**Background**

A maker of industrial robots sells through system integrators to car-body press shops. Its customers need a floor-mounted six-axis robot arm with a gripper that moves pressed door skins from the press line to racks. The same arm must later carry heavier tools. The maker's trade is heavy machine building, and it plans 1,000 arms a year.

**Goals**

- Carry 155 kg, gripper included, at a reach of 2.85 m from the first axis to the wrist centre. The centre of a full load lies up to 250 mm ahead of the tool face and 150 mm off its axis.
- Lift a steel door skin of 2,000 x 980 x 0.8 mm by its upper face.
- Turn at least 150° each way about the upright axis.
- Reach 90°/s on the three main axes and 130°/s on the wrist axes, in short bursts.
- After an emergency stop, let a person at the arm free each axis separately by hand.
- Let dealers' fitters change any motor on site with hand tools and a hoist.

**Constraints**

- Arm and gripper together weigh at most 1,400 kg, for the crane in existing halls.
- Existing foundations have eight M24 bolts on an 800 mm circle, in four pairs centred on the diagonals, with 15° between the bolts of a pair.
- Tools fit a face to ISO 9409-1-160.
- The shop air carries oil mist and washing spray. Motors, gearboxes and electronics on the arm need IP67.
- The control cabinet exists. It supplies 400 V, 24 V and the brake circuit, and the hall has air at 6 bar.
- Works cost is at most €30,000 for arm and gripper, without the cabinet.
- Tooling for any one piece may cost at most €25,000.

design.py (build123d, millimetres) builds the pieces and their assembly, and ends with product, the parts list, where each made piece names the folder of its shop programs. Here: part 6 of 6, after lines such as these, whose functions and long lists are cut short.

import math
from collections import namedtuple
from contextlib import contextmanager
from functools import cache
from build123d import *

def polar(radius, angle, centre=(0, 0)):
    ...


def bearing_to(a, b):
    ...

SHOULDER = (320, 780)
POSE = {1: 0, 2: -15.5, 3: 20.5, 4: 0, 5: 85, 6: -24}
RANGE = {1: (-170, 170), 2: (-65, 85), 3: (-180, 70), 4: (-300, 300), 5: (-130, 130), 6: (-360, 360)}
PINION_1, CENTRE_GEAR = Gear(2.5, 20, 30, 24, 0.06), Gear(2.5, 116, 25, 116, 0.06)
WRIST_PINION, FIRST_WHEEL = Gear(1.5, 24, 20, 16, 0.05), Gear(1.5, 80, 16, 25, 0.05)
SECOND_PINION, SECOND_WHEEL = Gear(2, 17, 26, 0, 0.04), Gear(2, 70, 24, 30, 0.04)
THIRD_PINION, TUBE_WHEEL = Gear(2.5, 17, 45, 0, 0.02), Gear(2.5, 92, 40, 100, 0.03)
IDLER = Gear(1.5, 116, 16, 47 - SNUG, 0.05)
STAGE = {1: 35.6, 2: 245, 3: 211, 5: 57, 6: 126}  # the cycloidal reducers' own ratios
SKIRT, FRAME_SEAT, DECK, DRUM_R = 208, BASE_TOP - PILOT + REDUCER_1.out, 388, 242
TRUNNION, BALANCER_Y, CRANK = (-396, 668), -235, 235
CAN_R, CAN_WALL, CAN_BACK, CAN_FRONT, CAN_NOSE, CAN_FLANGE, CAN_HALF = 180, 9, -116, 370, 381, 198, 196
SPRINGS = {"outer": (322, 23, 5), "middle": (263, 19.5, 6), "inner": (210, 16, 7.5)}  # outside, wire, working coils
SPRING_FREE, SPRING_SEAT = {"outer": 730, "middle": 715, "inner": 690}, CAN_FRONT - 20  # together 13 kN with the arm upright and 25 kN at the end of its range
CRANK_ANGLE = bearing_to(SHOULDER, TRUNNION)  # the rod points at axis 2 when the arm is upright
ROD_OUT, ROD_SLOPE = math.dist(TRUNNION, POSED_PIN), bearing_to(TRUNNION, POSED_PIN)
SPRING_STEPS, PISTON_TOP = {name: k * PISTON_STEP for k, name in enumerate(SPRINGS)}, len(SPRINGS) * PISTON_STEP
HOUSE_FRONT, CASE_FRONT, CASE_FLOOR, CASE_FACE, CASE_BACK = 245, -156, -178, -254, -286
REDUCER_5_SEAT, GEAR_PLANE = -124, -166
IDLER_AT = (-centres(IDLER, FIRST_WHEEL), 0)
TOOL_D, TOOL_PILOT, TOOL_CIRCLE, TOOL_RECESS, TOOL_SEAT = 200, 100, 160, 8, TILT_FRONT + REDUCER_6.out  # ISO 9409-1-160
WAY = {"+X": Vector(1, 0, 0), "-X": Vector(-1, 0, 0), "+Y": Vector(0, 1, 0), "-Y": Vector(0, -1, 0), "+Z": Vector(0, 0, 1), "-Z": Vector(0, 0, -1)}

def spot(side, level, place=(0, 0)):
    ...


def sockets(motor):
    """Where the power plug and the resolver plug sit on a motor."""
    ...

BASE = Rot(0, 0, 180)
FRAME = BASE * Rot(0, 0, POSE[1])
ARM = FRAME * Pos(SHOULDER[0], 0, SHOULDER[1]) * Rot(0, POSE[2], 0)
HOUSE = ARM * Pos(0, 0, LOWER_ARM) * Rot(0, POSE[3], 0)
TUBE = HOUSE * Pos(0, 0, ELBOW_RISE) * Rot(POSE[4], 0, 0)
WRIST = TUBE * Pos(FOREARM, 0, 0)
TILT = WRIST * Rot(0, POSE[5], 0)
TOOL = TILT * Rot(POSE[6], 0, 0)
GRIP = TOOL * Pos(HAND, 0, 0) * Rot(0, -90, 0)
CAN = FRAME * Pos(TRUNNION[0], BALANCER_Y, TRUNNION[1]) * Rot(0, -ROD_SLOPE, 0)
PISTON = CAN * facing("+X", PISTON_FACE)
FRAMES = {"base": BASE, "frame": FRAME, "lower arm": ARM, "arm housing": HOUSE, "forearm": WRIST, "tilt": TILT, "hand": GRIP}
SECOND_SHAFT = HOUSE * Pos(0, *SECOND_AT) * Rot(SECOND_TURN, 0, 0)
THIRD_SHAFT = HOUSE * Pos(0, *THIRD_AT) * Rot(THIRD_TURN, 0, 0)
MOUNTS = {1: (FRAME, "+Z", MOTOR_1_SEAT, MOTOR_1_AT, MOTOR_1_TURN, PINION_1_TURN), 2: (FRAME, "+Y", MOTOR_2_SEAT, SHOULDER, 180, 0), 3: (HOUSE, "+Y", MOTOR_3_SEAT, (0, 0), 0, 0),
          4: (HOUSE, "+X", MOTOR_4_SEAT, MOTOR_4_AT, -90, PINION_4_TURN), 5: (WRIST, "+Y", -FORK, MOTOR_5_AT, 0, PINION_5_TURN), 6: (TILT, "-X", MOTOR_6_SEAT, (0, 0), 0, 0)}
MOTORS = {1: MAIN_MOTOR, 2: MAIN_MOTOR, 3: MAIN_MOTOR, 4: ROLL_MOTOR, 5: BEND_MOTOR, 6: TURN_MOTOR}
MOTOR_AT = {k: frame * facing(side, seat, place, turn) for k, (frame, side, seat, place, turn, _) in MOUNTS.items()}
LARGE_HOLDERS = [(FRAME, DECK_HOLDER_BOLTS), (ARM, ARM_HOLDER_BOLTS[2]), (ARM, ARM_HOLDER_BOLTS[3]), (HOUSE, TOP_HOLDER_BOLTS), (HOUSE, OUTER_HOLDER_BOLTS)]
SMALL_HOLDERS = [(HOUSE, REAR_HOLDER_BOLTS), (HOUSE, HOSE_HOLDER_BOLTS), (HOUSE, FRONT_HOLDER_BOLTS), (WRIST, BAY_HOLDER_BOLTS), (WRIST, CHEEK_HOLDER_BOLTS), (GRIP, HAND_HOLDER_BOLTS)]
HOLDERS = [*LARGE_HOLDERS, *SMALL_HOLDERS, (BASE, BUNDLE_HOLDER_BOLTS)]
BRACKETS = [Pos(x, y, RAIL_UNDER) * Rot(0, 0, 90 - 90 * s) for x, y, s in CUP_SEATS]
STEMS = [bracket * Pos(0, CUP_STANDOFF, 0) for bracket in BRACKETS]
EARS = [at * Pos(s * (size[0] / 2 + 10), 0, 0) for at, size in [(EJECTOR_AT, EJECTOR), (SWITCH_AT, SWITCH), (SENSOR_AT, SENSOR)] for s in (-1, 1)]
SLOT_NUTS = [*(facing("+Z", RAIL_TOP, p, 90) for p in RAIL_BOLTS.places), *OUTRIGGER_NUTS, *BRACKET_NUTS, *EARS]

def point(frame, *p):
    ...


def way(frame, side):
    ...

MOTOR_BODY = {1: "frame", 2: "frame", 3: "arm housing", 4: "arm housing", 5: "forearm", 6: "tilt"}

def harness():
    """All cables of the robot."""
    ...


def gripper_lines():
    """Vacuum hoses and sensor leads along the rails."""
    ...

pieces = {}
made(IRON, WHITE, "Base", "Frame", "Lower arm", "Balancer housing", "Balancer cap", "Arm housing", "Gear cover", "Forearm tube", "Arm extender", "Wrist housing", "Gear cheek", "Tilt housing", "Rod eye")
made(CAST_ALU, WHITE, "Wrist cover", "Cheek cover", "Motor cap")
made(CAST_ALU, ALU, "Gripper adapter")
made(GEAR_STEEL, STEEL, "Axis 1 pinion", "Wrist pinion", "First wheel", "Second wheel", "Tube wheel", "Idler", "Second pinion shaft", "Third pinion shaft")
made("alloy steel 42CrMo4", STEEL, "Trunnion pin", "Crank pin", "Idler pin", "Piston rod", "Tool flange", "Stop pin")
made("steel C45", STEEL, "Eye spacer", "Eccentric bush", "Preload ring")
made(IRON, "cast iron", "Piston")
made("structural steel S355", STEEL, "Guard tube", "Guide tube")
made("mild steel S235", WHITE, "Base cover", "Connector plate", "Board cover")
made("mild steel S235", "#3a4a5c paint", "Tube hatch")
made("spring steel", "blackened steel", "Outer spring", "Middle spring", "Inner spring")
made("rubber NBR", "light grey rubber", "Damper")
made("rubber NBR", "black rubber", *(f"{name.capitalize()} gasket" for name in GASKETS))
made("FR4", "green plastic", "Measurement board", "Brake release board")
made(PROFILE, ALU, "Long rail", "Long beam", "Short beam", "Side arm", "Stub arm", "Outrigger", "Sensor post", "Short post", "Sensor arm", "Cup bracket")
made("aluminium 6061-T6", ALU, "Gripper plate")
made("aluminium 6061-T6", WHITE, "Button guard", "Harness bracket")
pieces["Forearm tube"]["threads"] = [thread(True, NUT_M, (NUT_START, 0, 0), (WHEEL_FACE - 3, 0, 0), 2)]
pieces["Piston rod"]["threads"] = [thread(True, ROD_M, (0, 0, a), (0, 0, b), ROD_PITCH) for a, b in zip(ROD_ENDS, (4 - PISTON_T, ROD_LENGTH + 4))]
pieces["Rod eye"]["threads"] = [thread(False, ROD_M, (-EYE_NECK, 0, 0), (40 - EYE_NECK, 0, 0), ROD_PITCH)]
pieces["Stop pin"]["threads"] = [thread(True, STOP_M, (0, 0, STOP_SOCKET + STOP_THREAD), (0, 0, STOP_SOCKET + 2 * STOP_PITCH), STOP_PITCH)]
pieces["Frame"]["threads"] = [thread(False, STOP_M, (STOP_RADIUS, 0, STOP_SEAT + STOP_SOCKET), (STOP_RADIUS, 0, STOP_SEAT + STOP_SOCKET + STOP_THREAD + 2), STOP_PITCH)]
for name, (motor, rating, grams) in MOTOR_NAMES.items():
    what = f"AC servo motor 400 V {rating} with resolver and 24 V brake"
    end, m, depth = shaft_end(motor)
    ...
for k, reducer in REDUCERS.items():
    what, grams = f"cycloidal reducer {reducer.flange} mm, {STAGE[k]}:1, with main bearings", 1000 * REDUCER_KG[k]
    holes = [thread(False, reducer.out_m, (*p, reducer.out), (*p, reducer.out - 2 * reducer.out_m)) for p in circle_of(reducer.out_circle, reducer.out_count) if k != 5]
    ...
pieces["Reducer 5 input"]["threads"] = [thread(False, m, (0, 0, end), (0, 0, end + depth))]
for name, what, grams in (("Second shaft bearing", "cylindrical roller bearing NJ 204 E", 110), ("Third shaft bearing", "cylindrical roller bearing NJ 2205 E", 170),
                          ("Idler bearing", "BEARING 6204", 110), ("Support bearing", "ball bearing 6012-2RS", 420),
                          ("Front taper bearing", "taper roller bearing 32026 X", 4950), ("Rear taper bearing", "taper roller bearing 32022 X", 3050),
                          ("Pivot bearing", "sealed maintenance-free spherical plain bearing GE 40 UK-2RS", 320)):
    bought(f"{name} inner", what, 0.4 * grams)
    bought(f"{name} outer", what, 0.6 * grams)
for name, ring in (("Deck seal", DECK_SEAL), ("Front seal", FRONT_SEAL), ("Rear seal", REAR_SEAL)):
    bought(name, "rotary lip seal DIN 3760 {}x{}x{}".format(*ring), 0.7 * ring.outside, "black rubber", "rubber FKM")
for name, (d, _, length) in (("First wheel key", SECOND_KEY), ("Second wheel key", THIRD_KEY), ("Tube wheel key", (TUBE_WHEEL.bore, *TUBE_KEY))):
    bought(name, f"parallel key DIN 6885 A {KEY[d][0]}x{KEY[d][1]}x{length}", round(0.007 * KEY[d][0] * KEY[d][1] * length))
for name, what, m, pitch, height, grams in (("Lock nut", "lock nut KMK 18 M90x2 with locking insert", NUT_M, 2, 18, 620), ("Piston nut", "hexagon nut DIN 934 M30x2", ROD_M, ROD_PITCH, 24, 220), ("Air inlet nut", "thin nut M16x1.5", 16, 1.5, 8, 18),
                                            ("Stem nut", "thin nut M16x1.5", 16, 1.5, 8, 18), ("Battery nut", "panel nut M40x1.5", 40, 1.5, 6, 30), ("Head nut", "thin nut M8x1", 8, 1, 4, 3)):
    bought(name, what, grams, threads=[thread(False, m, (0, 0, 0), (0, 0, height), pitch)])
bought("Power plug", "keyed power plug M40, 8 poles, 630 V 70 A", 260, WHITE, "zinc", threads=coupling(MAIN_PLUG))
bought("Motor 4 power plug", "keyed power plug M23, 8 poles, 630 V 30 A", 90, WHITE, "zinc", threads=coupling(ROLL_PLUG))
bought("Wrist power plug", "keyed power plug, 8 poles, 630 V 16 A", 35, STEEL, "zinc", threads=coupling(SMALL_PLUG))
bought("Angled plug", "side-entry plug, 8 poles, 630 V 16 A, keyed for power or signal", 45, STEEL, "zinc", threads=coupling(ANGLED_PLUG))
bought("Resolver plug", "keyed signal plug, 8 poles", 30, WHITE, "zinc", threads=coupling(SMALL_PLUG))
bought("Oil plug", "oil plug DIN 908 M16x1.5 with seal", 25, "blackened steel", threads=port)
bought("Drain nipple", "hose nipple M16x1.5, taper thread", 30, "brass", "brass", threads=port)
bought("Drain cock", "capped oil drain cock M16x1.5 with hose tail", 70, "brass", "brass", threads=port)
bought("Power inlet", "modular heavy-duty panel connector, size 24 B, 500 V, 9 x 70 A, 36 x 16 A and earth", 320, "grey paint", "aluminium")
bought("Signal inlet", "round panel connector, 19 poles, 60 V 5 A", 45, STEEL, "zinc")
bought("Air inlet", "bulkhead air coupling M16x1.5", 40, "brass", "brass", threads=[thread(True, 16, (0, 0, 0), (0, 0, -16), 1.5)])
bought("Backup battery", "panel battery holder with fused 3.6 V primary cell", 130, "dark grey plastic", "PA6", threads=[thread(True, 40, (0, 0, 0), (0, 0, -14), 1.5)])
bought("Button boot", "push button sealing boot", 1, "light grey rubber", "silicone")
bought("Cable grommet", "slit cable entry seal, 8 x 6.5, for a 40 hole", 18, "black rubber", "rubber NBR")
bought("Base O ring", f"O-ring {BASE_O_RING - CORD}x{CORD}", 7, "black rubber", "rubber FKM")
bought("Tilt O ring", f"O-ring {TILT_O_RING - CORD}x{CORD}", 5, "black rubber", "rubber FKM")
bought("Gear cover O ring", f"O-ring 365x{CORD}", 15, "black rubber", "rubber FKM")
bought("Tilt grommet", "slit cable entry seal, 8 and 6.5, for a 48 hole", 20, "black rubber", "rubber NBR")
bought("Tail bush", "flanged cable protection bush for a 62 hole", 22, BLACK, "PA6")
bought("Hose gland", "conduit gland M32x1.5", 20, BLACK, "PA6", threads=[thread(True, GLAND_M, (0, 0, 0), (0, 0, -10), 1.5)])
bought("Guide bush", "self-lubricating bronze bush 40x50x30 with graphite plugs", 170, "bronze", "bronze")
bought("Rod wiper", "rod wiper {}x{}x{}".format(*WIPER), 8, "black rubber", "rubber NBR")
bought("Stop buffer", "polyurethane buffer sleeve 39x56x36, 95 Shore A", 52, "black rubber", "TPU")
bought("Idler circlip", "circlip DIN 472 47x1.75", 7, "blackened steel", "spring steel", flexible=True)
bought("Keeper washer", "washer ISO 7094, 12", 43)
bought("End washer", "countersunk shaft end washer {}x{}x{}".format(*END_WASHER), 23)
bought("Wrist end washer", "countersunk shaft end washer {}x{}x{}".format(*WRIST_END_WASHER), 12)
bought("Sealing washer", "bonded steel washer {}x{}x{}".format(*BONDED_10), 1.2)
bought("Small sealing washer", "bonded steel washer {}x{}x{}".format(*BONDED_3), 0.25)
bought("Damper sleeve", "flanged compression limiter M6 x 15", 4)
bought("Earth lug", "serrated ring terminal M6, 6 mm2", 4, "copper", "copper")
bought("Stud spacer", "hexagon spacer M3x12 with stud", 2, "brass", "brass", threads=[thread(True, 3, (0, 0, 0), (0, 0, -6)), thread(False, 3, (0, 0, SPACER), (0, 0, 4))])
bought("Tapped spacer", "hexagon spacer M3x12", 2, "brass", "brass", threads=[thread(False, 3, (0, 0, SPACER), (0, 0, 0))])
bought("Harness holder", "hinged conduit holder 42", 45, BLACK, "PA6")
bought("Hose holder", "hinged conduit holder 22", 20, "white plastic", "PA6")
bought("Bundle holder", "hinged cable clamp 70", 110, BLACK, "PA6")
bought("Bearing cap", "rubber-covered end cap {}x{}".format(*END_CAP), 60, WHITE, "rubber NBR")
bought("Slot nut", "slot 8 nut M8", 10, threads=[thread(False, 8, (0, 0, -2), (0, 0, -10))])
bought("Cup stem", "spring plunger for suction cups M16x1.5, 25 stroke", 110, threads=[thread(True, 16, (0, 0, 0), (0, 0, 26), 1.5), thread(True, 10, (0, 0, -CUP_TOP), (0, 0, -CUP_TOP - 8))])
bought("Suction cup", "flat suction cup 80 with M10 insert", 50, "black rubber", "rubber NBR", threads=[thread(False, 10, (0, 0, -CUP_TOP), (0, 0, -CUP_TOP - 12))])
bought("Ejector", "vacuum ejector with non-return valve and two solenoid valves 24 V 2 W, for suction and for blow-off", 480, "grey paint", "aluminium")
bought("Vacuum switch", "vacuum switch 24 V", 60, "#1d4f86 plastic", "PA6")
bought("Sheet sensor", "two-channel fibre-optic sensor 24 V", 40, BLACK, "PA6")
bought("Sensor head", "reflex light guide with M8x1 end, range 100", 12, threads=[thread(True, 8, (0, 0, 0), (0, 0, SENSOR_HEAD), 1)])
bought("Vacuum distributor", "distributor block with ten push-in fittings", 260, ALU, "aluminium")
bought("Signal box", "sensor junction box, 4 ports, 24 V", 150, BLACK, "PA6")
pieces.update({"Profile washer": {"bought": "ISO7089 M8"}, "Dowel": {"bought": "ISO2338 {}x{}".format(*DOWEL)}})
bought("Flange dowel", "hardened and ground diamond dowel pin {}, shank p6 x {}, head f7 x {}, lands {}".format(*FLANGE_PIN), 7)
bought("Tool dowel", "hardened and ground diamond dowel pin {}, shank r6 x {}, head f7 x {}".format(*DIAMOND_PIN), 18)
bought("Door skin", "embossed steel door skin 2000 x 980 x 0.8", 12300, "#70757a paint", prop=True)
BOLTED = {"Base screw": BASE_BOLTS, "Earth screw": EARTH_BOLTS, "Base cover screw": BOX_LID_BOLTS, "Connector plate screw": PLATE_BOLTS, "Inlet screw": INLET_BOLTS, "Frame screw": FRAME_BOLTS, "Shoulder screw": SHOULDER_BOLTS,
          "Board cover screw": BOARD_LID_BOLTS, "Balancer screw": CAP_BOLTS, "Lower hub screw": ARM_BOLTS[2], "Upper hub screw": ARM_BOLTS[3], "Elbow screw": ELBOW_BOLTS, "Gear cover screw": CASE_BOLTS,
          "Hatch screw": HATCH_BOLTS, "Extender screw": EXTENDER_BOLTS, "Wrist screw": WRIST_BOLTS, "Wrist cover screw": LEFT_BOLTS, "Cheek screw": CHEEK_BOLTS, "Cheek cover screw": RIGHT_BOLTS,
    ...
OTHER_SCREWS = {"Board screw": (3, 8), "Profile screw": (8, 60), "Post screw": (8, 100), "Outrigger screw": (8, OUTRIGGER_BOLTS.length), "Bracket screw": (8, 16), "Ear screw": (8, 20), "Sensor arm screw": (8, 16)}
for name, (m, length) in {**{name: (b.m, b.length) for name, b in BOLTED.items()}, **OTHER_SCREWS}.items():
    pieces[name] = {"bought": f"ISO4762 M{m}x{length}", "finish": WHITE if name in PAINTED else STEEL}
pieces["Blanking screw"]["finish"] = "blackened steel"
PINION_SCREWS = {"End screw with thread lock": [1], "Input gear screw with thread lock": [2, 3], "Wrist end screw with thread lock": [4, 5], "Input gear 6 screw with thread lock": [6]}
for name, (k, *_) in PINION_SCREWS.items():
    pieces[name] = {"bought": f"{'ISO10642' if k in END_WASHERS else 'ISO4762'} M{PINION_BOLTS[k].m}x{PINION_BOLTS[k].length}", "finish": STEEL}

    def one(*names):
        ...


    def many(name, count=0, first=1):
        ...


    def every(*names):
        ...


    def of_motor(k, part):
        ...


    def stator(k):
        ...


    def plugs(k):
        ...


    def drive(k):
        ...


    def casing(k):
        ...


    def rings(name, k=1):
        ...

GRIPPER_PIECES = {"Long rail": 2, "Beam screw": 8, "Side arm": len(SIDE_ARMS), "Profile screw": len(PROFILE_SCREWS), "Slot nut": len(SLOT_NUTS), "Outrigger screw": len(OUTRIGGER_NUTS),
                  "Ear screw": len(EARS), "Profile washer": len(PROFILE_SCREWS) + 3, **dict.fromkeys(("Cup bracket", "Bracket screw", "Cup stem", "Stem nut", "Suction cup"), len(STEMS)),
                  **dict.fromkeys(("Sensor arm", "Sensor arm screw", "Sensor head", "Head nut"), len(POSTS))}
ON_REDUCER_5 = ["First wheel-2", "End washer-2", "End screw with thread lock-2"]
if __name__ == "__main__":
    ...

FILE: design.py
    bodies = {
        "base": one("Base", "Reducer 1 output"),
        "frame": one("Frame", "Stop pin", "Stop buffer", "Deck seal", "Board cover", "Board cover gasket", "Cable grommet", "Measurement board", "Brake release board", "Backup battery", "Battery nut", "Button guard", "Harness holder")
        + every("Frame screw", "Shoulder screw", "Board cover screw", "Guard screw")
        + many("Stud spacer", 6) + many("Tapped spacer", 4) + many("Board screw", 14) + many("Small sealing washer", 6) + many("Button boot", 6) + many("Oil plug", 4) + many("Holder screw", 2)
        + many("Trunnion pin", 2) + many("Trunnion screw", 8) + many("Bearing cap", 2) + many("Pivot bearing inner", 2) + drive(1) + drive(2) + casing(1) + casing(2),
        "lower arm": one("Lower arm", "Crank pin", "Keeper washer", "Keeper screw", "Reducer 2 output", "Reducer 3 output") + ["Pivot bearing inner-3"] + every("Lower hub screw", "Upper hub screw", "Blanking screw") + many("Eye spacer", 2) + many("Damper", 4)
        + many("Damper sleeve", 4) + many("Damper screw", 4) + many("Harness holder", 2, 2) + many("Holder screw", 4, 3),
        "balancer": one("Balancer housing", "Balancer cap", "Guide tube", "Rod wiper", "Outer spring", "Middle spring", "Inner spring") + many("Balancer screw") + many("Guide bush", 2) + many("Pivot bearing outer", 2),
        "piston": one("Piston", "Piston rod", "Piston nut", "Rod eye") + ["Pivot bearing outer-3"],
        "arm housing": one("Arm housing", "Gear cover", "Gear cover O ring", "Front taper bearing outer", "Rear taper bearing outer", "Front seal", "Rear seal", "Harness bracket")
        + many("Harness holder", 2, 4) + every("Elbow screw", "Gear cover screw", "Harness bracket screw") + many("Bush screw", 2)
        + many("Dowel", 2) + many("Second shaft bearing outer", 2) + many("Third shaft bearing outer", 2) + many("Eccentric bush", 2) + many("Oil plug", 4, 5) + many("Hose holder", 3) + many("Holder screw", 10, 7)
        + drive(3) + drive(4) + casing(3),
        "forearm": one("Forearm tube", "Front taper bearing inner", "Rear taper bearing inner", "Preload ring", "Tube wheel key", "Tube wheel", "Lock nut", "Tail bush", "Tube hatch", "Arm extender", "Wrist housing", "Wrist cover", "Gear cheek",
                       "Cheek cover", "Hatch gasket", "Wrist cover gasket", "Cheek cover gasket", "Idler pin", "Idler bearing inner", "Support bearing outer", "Hose gland")
        + many("Hose holder", 2, 4) + many("Holder screw", 4, 17) + many("Dowel", 2, 3) + many("Flange dowel", 2) + many("Oil plug", 2, 9)
        + every("Hatch screw", "Extender screw", "Wrist screw", "Wrist cover screw", "Cheek screw", "Cheek cover screw", "Reducer 5 screw") + many("Sealing washer", 8) + drive(5) + casing(5),
        "tilt": one("Tilt housing", "Motor cap", "Motor cap gasket", "Support bearing inner", "Reducer 5 output", "Tilt O ring", "Tilt grommet") + every("Tilt screw", "Motor cap screw", "Reducer 6 screw") + drive(6) + casing(6),
        "hand": one("Tool flange", "Reducer 6 output", "Gripper adapter", "Tool dowel", "Gripper plate", "Long beam", "Short beam", "Stub arm", "Outrigger", "Post screw", "Ejector", "Vacuum switch", "Vacuum distributor",
                    "Signal box", "Sensor post", "Short post", "Sheet sensor", "Door skin") + ["Hose holder-6", "Flange dowel-3"] + many("Holder screw", 2, 21)
        + every("Flange screw", "Tool screw", "Adapter screw", "Rail screw", "Distributor screw") + [copy for name, count in GRIPPER_PIECES.items() for copy in many(name, count)],
        "centre gear": one("Reducer 1 input"),
        "second shaft": one("Second pinion shaft", "First wheel key", "First wheel") + many("Second shaft bearing inner", 2),
        "third shaft": one("Third pinion shaft", "Second wheel key", "Second wheel") + many("Third shaft bearing inner", 2),
        "idler": one("Idler", "Idler bearing outer", "Idler circlip"),
        "input shaft 5": ["Reducer 5 input-1", *ON_REDUCER_5],
    }
    PINIONS = {1: "Axis 1 pinion-1", 2: "Reducer 2 input-1", 3: "Reducer 3 input-1", 4: "Wrist pinion-1", 5: "Wrist pinion-2", 6: "Reducer 6 input-1"}
    PINION_WASHERS = {1: one("End washer"), 4: ["Wrist end washer-1"], 5: ["Wrist end washer-2"]}
    ON_SHAFT = {k: [PINIONS[k], *PINION_WASHERS.get(k, []), screw] for name, axes in PINION_SCREWS.items() for k, screw in zip(axes, many(name, len(axes)))}
    bodies.update({f"rotor {k}": [of_motor(k, "rotor"), *copies] for k, copies in ON_SHAFT.items()})

    pressed = [["Pivot bearing outer-3", "Rod eye-1"],
               *zip(many("Flange dowel", 3), one("Arm extender", "Arm extender", "Gripper adapter")),
               *(one(*pair) for pair in (("Guard tube", "Base"), ("Deck seal", "Frame"), ("Stop buffer", "Stop pin"), ("Guide tube", "Balancer housing"), ("Rod wiper", "Guide tube"), ("Crank pin", "Lower arm"),
                                         ("Front seal", "Arm housing"), ("Rear seal", "Gear cover"), ("Tube wheel", "Forearm tube"), ("Tail bush", "Forearm tube"),
                                         ("Front taper bearing outer", "Arm housing"), ("Rear taper bearing outer", "Arm housing"), ("Front taper bearing inner", "Forearm tube"), ("Rear taper bearing inner", "Forearm tube"),
                                         ("First wheel", "Second pinion shaft"), ("Second wheel", "Third pinion shaft"), ("Idler pin", "Gear cheek"), ("Idler bearing inner", "Idler pin"), ("Idler bearing outer", "Idler"),
                                         ("Support bearing inner", "Tilt housing"), ("Tilt grommet", "Tilt housing"), ("Tool dowel", "Tool flange"))),
               *([f"{name}-{k}", f"{seat}-1"] for k in (1, 2) for name, seat in (("Pivot bearing outer", "Balancer housing"), ("Guide bush", "Guide tube"), ("Bearing cap", "Frame"), ("Dowel", "Arm housing"),
                                                                                 ("Second shaft bearing inner", "Second pinion shaft"), ("Third shaft bearing inner", "Third pinion shaft"))),
               *([f"{name}-{k}", f"{seat}-{k}"] for k in (1, 2) for name, seat in (("Pivot bearing inner", "Trunnion pin"), ("Third shaft bearing outer", "Eccentric bush"))),
               *([spacer, "Pivot bearing inner-3"] for spacer in many("Eye spacer", 2)), *([f"Dowel-{k}", "Wrist housing-1"] for k in (3, 4)), *zip(many("Damper sleeve", 4), many("Damper", 4)),
               *zip(many("Second shaft bearing outer", 2), one("Arm housing", "Gear cover"))]

    # ---- Joints and drives
    def hinge(name, parent, child, at, axis, **more):
        return {"name": name, "type": "hinge", "on": parent, "moves": child, "at": at, "axis": axis, **more}

    LINKS = list(FRAMES)
    AXES = {1: (FRAME, "+Z"), 2: (ARM, "+Y"), 3: (HOUSE, "+Y"), 4: (TUBE, "+X"), 5: (TILT, "+Y"), 6: (TOOL * Pos(TOOL_SEAT, 0, 0), "+X")}

    joints = [hinge(f"axis {k}", LINKS[k - 1], LINKS[k], point(frame, 0, 0, FRAME_SEAT * (k == 1)), way(frame, side), range=[end - POSE[k] for end in RANGE[k]]) for k, (frame, side) in AXES.items()]
    joints[5]["after"] = {"axis 2": 30, "axis 3": -30}  # the 2 m door skin turns right round only with the lower arm leaning forward
    joints += [hinge(f"rotor {k}", MOTOR_BODY[k], f"rotor {k}", MOTOR_AT[k].position, way(MOTOR_AT[k], "+Z")) for k in MOTORS]
    joints += [hinge(name, parent, name, at, axis) for name, parent, at, axis in (
        ("centre gear", "frame", point(FRAME, 0, 0, 300), way(FRAME, "+Z")), ("second shaft", "arm housing", point(SECOND_SHAFT, CASE_FLOOR, 0, 0), way(HOUSE, "+X")),
        ("third shaft", "arm housing", point(THIRD_SHAFT, CASE_FLOOR, 0, 0), way(HOUSE, "+X")), ("idler", "forearm", point(WRIST, IDLER_AT[0], GEAR_PLANE, 0), way(WRIST, "+Y")),
        ("input shaft 5", "forearm", point(WRIST, 0, GEAR_PLANE, 0), way(WRIST, "+Y")))]
    PINS = [polar(CRANK, CRANK_ANGLE - angle, SHOULDER) for angle in range(RANGE[2][0], RANGE[2][1] + 1)]
    slopes, strokes = [ROD_SLOPE - bearing_to(TRUNNION, p) for p in PINS], [math.dist(TRUNNION, p) - ROD_OUT for p in PINS]
    joints += [hinge("trunnion", "frame", "balancer", CAN.position, way(CAN, "+Y"), range=[min(slopes) - 1, max(slopes) + 1]),
               {"name": "stroke", "type": "slide", "on": "balancer", "moves": "piston", "at": point(CAN, CAN_NOSE, 0, 0), "axis": way(CAN, "+X"), "range": [min(strokes) - 1, max(strokes) + 1]}]

    def geared(follower, driver, follower_copy, driver_copy, follower_gear, driver_gear):
        return {"follows": follower, "drive": driver, "ratio": -driver_gear.teeth / follower_gear.teeth, "between": [follower_copy, driver_copy]}

    couples = [{"follows": follower, "drive": f"axis {k}", "ratio": sense * STAGE[k], "between": one(f"Reducer {k} input", f"Reducer {k} output"), "unit": True}
               for k, follower, sense in ((1, "centre gear", -1), (2, "rotor 2", 1), (3, "rotor 3", -1), (5, "input shaft 5", 1), (6, "rotor 6", -1))]
    couples += [geared("rotor 1", "centre gear", PINIONS[1], "Reducer 1 input-1", PINION_1, CENTRE_GEAR),
                geared("third shaft", "axis 4", "Third pinion shaft-1", "Tube wheel-1", THIRD_PINION, TUBE_WHEEL),
                geared("second shaft", "third shaft", "Second pinion shaft-1", "Second wheel-1", SECOND_PINION, SECOND_WHEEL),
                geared("rotor 4", "second shaft", PINIONS[4], "First wheel-1", WRIST_PINION, FIRST_WHEEL),
                geared("idler", "input shaft 5", "Idler-1", "First wheel-2", IDLER, FIRST_WHEEL),
                geared("rotor 5", "idler", PINIONS[5], "Idler-1", WRIST_PINION, IDLER)]
    # Motors and ratios are estimates. Rated and peak are at most motor x ratio x 0.8 to 0.9, and at most what the reducer (7,000 and 4,900 Nm rated on axes 2 and 3) or the gear teeth bear.
    RATINGS = {1: (3100, 7800, 110), 2: (6450, 12250, 110), 3: (4900, 9300, 110), 4: (1000, 2000, 190), 5: (980, 2450, 150), 6: (410, 1030, 210)}  # rated Nm, peak Nm, degrees a second

    # ---- Order of assembly
    def put(copies, frame, side, travel=120):
        return {"put": copies, "from": way(frame, side), "travel": travel}

    def bolt(name, frame, count=0, first=1, side=None):
        return put(many(name, count, first), frame, side or BOLTED[name].side, (BOLTED[name].length if name in BOLTED else OTHER_SCREWS[name][1]) + 10)

    def between_flanges(name, frame):
        """Each screw is brought in from the side, and then along its axis."""
        bolts = BOLTED[name]
        return [{"put": [copy], "path": [way(frame, bolts.side) * (bolts.length + 5), (point(frame, *spot(bolts.side, 0, p)) - frame.position) * 2]} for copy, p in zip(many(name), bolts.places)]

    def group(name, first, steps, frame, side, travel):
        return [{"group": name, "steps": [{"put": first}, *steps]}, put([f"@{name}"], frame, side, travel)]

    def fit_motor(k):
        frame, side = MOUNTS[k][:2]
        return [*group(f"motor {k}", [*stator(k), of_motor(k, "rotor")], [put([copy], MOTOR_AT[k], "-Z") for copy in ON_SHAFT[k]], frame, side, 230), bolt(f"Motor {k} screw", frame)]

    def plug_in(k):
        return put(plugs(k), MOTOR_AT[k] * sockets(MOTORS[k])[0], "+Z", 20)

    def gearbox(k, *more):
        return casing(k) + one(f"Reducer {k} output", *more)

    def fit_holder(k):
        (frame, bolts), copies = HOLDERS[k - 1], many("Harness holder", len(LARGE_HOLDERS)) + many("Hose holder", len(SMALL_HOLDERS)) + one("Bundle holder")
        return [put([copies[k - 1]], frame, bolts.side, 150), bolt("Holder screw", frame, 2, 2 * k - 1, bolts.side)]

    turning_frame = [put(gearbox(1, "Reducer 1 input"), FRAME, "-Z", 200), bolt("Frame screw", FRAME), *group("stop", one("Stop pin"), [put(one("Stop buffer"), FRAME, "+Z", 170)], FRAME, "-Z", 120)]
    balancer = [*group("guide", one("Guide tube"), [put(["Guide bush-1"], CAN, "+X"), put(["Guide bush-2"], CAN, "-X"), put(one("Rod wiper"), CAN, "+X")], CAN, "+X", 230),
                put(rings("Pivot bearing", 1), CAN, "+Y"), put(rings("Pivot bearing", 2), CAN, "-Y"), *(put(one(f"{name.capitalize()} spring"), CAN, "-X", 520) for name in SPRINGS),
                *group("piston and rod", one("Piston rod"), [put(one("Piston"), CAN, "-X"), put(one("Piston nut"), CAN, "-X")], CAN, "-X", 620),
                *group("eye", one("Rod eye"), [put(rings("Pivot bearing", 3), CAN, "-Y"), put(["Eye spacer-1"], CAN, "+Y"), put(["Eye spacer-2"], CAN, "-Y")], CAN, "+X", 80),
                put(one("Balancer cap"), CAN, "-X"), bolt("Balancer screw", CAN)]

    def outer_rings(k, side):
        bush = group(f"bush {k} with ring", [f"Eccentric bush-{k}"], [put([f"Third shaft bearing outer-{k}"], HOUSE, side)], HOUSE, side, 120)
        return [put([f"Second shaft bearing outer-{k}"], HOUSE, side), *bush, bolt("Bush screw", HOUSE, 1, k, side)]

    def stage(name, wheel, shaft, side):
        steps = [put(one(f"{wheel} key"), shaft, "+Y", 20), put(one(wheel), HOUSE, side), put([f"{name} shaft bearing inner-1"], HOUSE, "+X"), put([f"{name} shaft bearing inner-2"], HOUSE, "-X")]
        return group(f"{name.lower()} stage", one(f"{name} pinion shaft"), steps, HOUSE, "-X", 140)

    # Every ring of a roller bearing is pressed on by itself; a split collar behind the front seal drives it home as the tube goes in.
    upper_arm = [put(gearbox(3), HOUSE, "-Y"), bolt("Elbow screw", HOUSE), put(one("Front taper bearing outer"), HOUSE, "+X"), put(one("Rear taper bearing outer"), HOUSE, "-X", 200), *outer_rings(1, "-X"),
                 *group("tube with cone", one("Forearm tube"), [put(one("Front seal"), HOUSE, "-X", 560), put(one("Front taper bearing inner"), HOUSE, "-X", 560)], HOUSE, "+X", 600),
                 put(one("Preload ring"), HOUSE, "-X", 200), put(one("Rear taper bearing inner"), HOUSE, "-X", 200), {"put": one("Tube wheel key"), "path": [way(TUBE, "+Y") * 10, way(TUBE, "-X") * 150]},
                 put(one("Tube wheel"), HOUSE, "-X", 160), put(one("Lock nut"), HOUSE, "-X"), *stage("Second", "First wheel", SECOND_SHAFT, "+X"), *stage("Third", "Second wheel", THIRD_SHAFT, "-X"),
                 put(many("Dowel", 2), HOUSE, "-X"), *group("sealed cover", one("Gear cover"), [put(one("Rear seal"), HOUSE, "+X"), *outer_rings(2, "+X"), put(one("Gear cover O ring"), HOUSE, "+X")], HOUSE, "-X", 80),
                 bolt("Gear cover screw", HOUSE), put(one("Tail bush"), HOUSE, "-X")]
    tilt_unit = [*fit_motor(6), plug_in(6), put(one("Motor cap gasket"), TILT, "-X"), put(one("Motor cap"), TILT, "-X"), bolt("Motor cap screw", TILT), put(gearbox(6), TILT, "+X"), bolt("Reducer 6 screw", TILT),
                 put(one("Tool flange"), TILT, "+X"), bolt("Flange screw", TILT), put(rings("Support bearing"), TILT, "+Y"), put(one("Tilt grommet"), TILT, "+Y"), put(one("Tilt O ring"), TILT, "-Y")]
    wrist_drive = [put(many("Oil plug", 2, 9), WRIST, "+Y", 30), put(gearbox(5, "Reducer 5 input"), WRIST, "+Y"), bolt("Reducer 5 screw", WRIST), *group("tilt unit", one("Tilt housing"), tilt_unit, WRIST, "+Y", 80),
                   bolt("Tilt screw", WRIST), *fit_motor(5)]
    button_panel = [put(many("Button boot", 6), FRAME, "+Y", 20), put(one("Backup battery"), FRAME, "+Y"), put(one("Battery nut"), FRAME, "-Y"), put(many("Tapped spacer", 4), FRAME, "-Y"),
                    put(one("Button guard"), FRAME, "+Y", 20), put(many("Small sealing washer", 2, 5), FRAME, "-Y", 20), bolt("Guard screw", FRAME),
                    put(many("Small sealing washer", 4), FRAME, "+Y", 20), bolt("Board screw", FRAME, 4, 11, "+Y"), put(one("Brake release board"), FRAME, "-Y"), bolt("Board screw", FRAME, 4, 7, "-Y")]
    connectors = [put(one("Power inlet", "Signal inlet", "Air inlet"), BASE, "-X"), bolt("Inlet screw", BASE), put(one("Air inlet nut"), BASE, "+X")]

    def with_nuts(copy, nuts, along, side):
        """A profile gets its slot nuts from one end, farthest first, and is then set in place."""
        return group(f"{copy} with nuts", [copy], [put([f"Slot nut-{k}"], GRIP, along, 1900) for k in sorted(nuts, key=lambda k: SLOT_NUTS[k - 1].position.dot(WAY[along]))], GRIP, side, 100)

    def on_washers(name, count, first, side, washer=0):
        return [put(many("Profile washer", count, washer or first), GRIP, side, 30), bolt(name, GRIP, count, first, side)]

    suction_frame = [
        put(one("Vacuum distributor", "Signal box"), GRIP, "+Z"), bolt("Distributor screw", GRIP), *fit_holder(11),
        *with_nuts("Long rail-1", (1, 2, 3, 7, 8), "+Y", "-Z"), *with_nuts("Long rail-2", (4, 5, 6), "+Y", "-Z"), bolt("Rail screw", GRIP),
        *with_nuts("Long beam-1", (9, 10, 17, 18, 19, 20), "+X", "+Y"), bolt("Beam screw", GRIP), *with_nuts("Short beam-1", (11, 12), "+X", "-Y"), bolt("Beam screw", GRIP, 4, 5, "-Y"),
        *with_nuts("Side arm-1", (13,), "+X", "+X"), *on_washers("Profile screw", 2, 1, "-X"), *with_nuts("Side arm-2", (15,), "-X", "-X"), *with_nuts("Side arm-3", (16,), "-X", "-X"), *on_washers("Profile screw", 4, 3, "+X"),
        *with_nuts("Stub arm-1", (14,), "+X", "+X"), *on_washers("Profile screw", 2, 7, "-X"), put(one("Outrigger"), GRIP, "-X"), *on_washers("Outrigger screw", 2, 1, "-X", 11),
        *with_nuts("Sensor post-1", (21, 22), "-Z", "-Z"), *on_washers("Profile screw", 1, 9, "+Z"), put(one("Short post"), GRIP, "-Z"), *on_washers("Post screw", 1, 1, "+Z", 10),
        put(many("Sensor arm", 2), GRIP, "-Z"), bolt("Sensor arm screw", GRIP, 2, 1, "-Z"), put(many("Sensor head", 2), GRIP, "-Z"), put(many("Head nut", 2), GRIP, "+Z", 30),
        *(step for k, at in enumerate(BRACKETS, 1) for step in (put([f"Cup bracket-{k}"], GRIP * at, "+Y", 60), bolt("Bracket screw", GRIP * at, 1, k, "+Y"))),
        put(many("Cup stem", len(STEMS)), GRIP, "-Z"), put(many("Stem nut", len(STEMS)), GRIP, "+Z"), put(many("Suction cup", len(STEMS)), GRIP, "-Z"),
        *(step for k, copy in enumerate(one("Ejector", "Vacuum switch", "Sheet sensor")) for step in (put([copy], GRIP * EARS[2 * k], "+Z"), bolt("Ear screw", GRIP * EARS[2 * k], 2, 2 * k + 1, "+Z")))]

    order = [
        {"put": one("Base")}, put(one("Guard tube"), BASE, "+Z"), put(one("Base O ring"), BASE, "+Z", 220), put(one("Earth lug"), BASE, "+Z", 160), bolt("Earth screw", BASE),
        put(one("Drain nipple"), BASE, "-Z", 220), put(one("Drain cock"), BASE, "-Y"), *fit_holder(12),
        *group("turning frame", one("Frame"), turning_frame, BASE, "+Z", 300), bolt("Base screw", BASE), put(one("Deck seal"), FRAME, "+Z", 40),
        put(one("Cable grommet"), FRAME, "+Y", 200), *fit_motor(1), plug_in(1), *fit_holder(1), put(gearbox(2), FRAME, "-Y", 400), bolt("Shoulder screw", FRAME), *fit_motor(2), plug_in(2),
        *group("arm with dampers", one("Lower arm"), [put(many("Damper", 4), ARM, "+Y"), put(many("Damper sleeve", 4), ARM, "+Y"), bolt("Damper screw", ARM, 4), bolt("Blanking screw", ARM)], FRAME, "-Y", 400), bolt("Lower hub screw", ARM),
        *group("balancer unit", one("Balancer housing"), balancer, CAN, "-X", 700),
        put(["Trunnion pin-1"], FRAME, "+Y"), put(["Trunnion pin-2"], FRAME, "-Y"), bolt("Trunnion screw", FRAME, 4, 1, "+Y"), bolt("Trunnion screw", FRAME, 4, 5, "-Y"),
        put(["Bearing cap-1"], FRAME, "+Y"), put(["Bearing cap-2"], FRAME, "-Y"), put(one("Crank pin"), ARM, "-Y", 200),
        {"put": one("Keeper washer"), "path": [way(ARM, "+Y") * 15, way(FRAME, "+Z") * 700 + way(FRAME, "-X") * 350]}, bolt("Keeper screw", ARM),
        *group("upper arm", one("Arm housing"), upper_arm, HOUSE, "+Y", 200), bolt("Upper hub screw", ARM), *fit_motor(3), plug_in(3), *fit_motor(4), plug_in(4),
        put(one("Harness bracket"), HOUSE, "+Z"), bolt("Harness bracket screw", HOUSE), *(step for k in range(2, 9) for step in fit_holder(k)),
        *group("wrist", one("Wrist housing"), [
            *group("extender with dowels", one("Arm extender"), [put(["Flange dowel-1"], WRIST, "-X"), put(["Flange dowel-2"], WRIST, "+X")], WRIST, "-X", 120),
            *between_flanges("Wrist screw", WRIST), put(many("Dowel", 2, 3), WRIST, "-Y"), put(one("Hose gland"), WRIST, "-Y"), *fit_holder(9),
            *group("wrist drive", one("Gear cheek"), wrist_drive, WRIST, "-Y", 260), put(many("Sealing washer", 8), WRIST, "-Y"), bolt("Cheek screw", WRIST), *(put([copy], WRIST, "-Y") for copy in ON_REDUCER_5),
            *group("idler with bearing", one("Idler"), [put(rings("Idler bearing"), WRIST, "-Y"), put(one("Idler circlip"), WRIST, "-Y", 20)], WRIST, "-Y", 60), put(one("Idler pin"), WRIST, "-Y"),
            put(one("Cheek cover gasket"), WRIST, "-Y"), put(one("Cheek cover"), WRIST, "-Y"), bolt("Cheek cover screw", WRIST), *fit_holder(10)], TUBE, "+X", 100), *between_flanges("Extender screw", TUBE),
        plug_in(5), put(one("Wrist cover gasket"), WRIST, "+Y"), put(one("Wrist cover"), WRIST, "+Y"), bolt("Wrist cover screw", WRIST),
        put(one("Hatch gasket"), TUBE, "+Y"), put(one("Tube hatch"), TUBE, "+Y"), bolt("Hatch screw", TUBE),
        put(many("Stud spacer", 6), FRAME, "+Y"), put(one("Measurement board"), FRAME, "+Y"), bolt("Board screw", FRAME, 6, 1, "+Y"),
        put(one("Board cover gasket"), FRAME, "+Y"), *group("button panel", one("Board cover"), button_panel, FRAME, "+Y", 120), bolt("Board cover screw", FRAME),
        put(one("Connector plate gasket"), BASE, "-X"), *group("connectors", one("Connector plate"), connectors, BASE, "-X", 80), bolt("Connector plate screw", BASE),
        put(one("Base cover gasket"), BASE, "+Z", 30), put(one("Base cover"), BASE, "+Z", 30), bolt("Base cover screw", BASE),
        put(many("Oil plug", 2), FRAME, "+Z", 30), put(many("Oil plug", 4, 3), FRAME, "+Y", 30), put(many("Oil plug", 2, 7), HOUSE, "-X"),
        put(one("Tool dowel"), TOOL, "+X"), put(one("Gripper adapter"), TOOL, "+X"), *between_flanges("Tool screw", TOOL), put(["Flange dowel-3"], TOOL, "+X"),
        *group("suction frame", one("Gripper plate"), suction_frame, GRIP, "-Z", 100), bolt("Adapter screw", GRIP),
        put(one("Door skin"), GRIP, "-Z")]

    def move(seconds, *angles):
        return {"move": {f"axis {k}": angle for k, angle in enumerate(angles, 1)}, "seconds": seconds}

    product = {
        "name": "Six-axis industrial robot, 155 kg, 2.85 m, with suction frame",
        "yearly": 1000,
        "pieces": pieces,
        "bodies": bodies,
        "joins": [*([*pair, "press"] for pair in pressed), ["Cable grommet-1", "Frame-1", "snap"], *([boot, "Board cover-1", "snap"] for boot in many("Button boot", 6))],
        "joints": joints,
        "loops": [{"between": ["piston", "lower arm"], "at": point(CAN, ROD_OUT, 0, 0), "axis": way(CAN, "+Y")}],
        "couples": couples,
        "springs": [{"copy": f"{name.capitalize()} spring-1", "from": ["balancer", point(CAN, SPRING_SEAT, 0, 0)], "to": ["piston", point(PISTON, 0, 0, z)]} for name, z in SPRING_STEPS.items()],
        "drives": [{"joint": f"axis {k}", "by": [of_motor(k, "stator"), of_motor(k, "rotor")], "rated": rated, "peak": peak, "speed": speed, "brake": True} for k, (rated, peak, speed) in RATINGS.items()],
        "tools": [{"on": "Tool flange-1", "at": GRIP.position, "payload_kg": 155}],
        # Supply rails, all from the controller cabinet, which is left out:
        #   Motor power: six servo drives, 3 x 400 V, 24 A (46 peak) on axes 1 to 3 (4 mm2), 8 A (16) on axis 4 (1.5 mm2), 6 A (14) on axes 5 and 6 (1 mm2), through the power inlet.
        #   Earth: a core to each motor, and 6 mm2 from the power inlet to a screw of its own in the base. Every rail is fused in the cabinet.
        #   Brakes: 24 V, 4.5 A, from the brake contactor through the power inlet and the brake loom to the brake release board (RELEASE), which clamps each coil at 33 V so that it closes fast.
        #   The loom brings the six outputs back to the inlet, where they join the motors' cables.
        #   Brake buttons: 24 V, 4.5 A, not switched by the stop chain, through the same inlet and loom (+24V); each of the six buttons frees one brake, after a stop too.
        #   Measuring: 24 V, 0.3 A, and the serial link through the signal inlet to the measurement board; a 3.6 V cell keeps its turn counters.
        #   Tool: 24 V, 1 A, two outputs and three inputs through the signal inlet to the signal box: suction valve, blow-off valve, vacuum switch, both channels of the sheet sensor.
        #   Air at 6 bar through the air inlet.
        # Each motor's power cable carries its three phases, earth, brake pair and PTC pair; its resolver cable runs to its own input on the measurement board.
        # The stop buttons are on the cabinet and the pendant; their two-channel chain opens the brake contactor, and the motor contactors once the drives have braked.
        # Twist: the harness is clamped in the base and on the frame, with a sleeve through axis 1; both hoses through axis 4 are clamped on the arm housing and in the wrist.
        "cables": harness() + gripper_lines(),
        "order": order,  # the base is on a stand while it is bolted from below, and a press holds the springs while the balancer is closed
        "show": [move(1.3, -60, 55, -22, 0, -33, 24), move(0.8, -60, 30, -25, 0, -5, 24), move(1.8, 115, 35, -50, 40, -25, -60), move(1.1, 115, 58, -20, 0, -38, -66), move(1.4, 0, 0, 0, 0, 0, 0)],
        "stands": False,
        "mounted": one("Base"),  # by eight M24 bolts and two guide sleeves that belong to the foundation
        # IP67 is meant for the motors, plugs, gearboxes and board box; the base, the hollow arms and the balancer are open to the air
        "spec": {"grams": 1265000, "volts": 400, "ip": 67},
    }
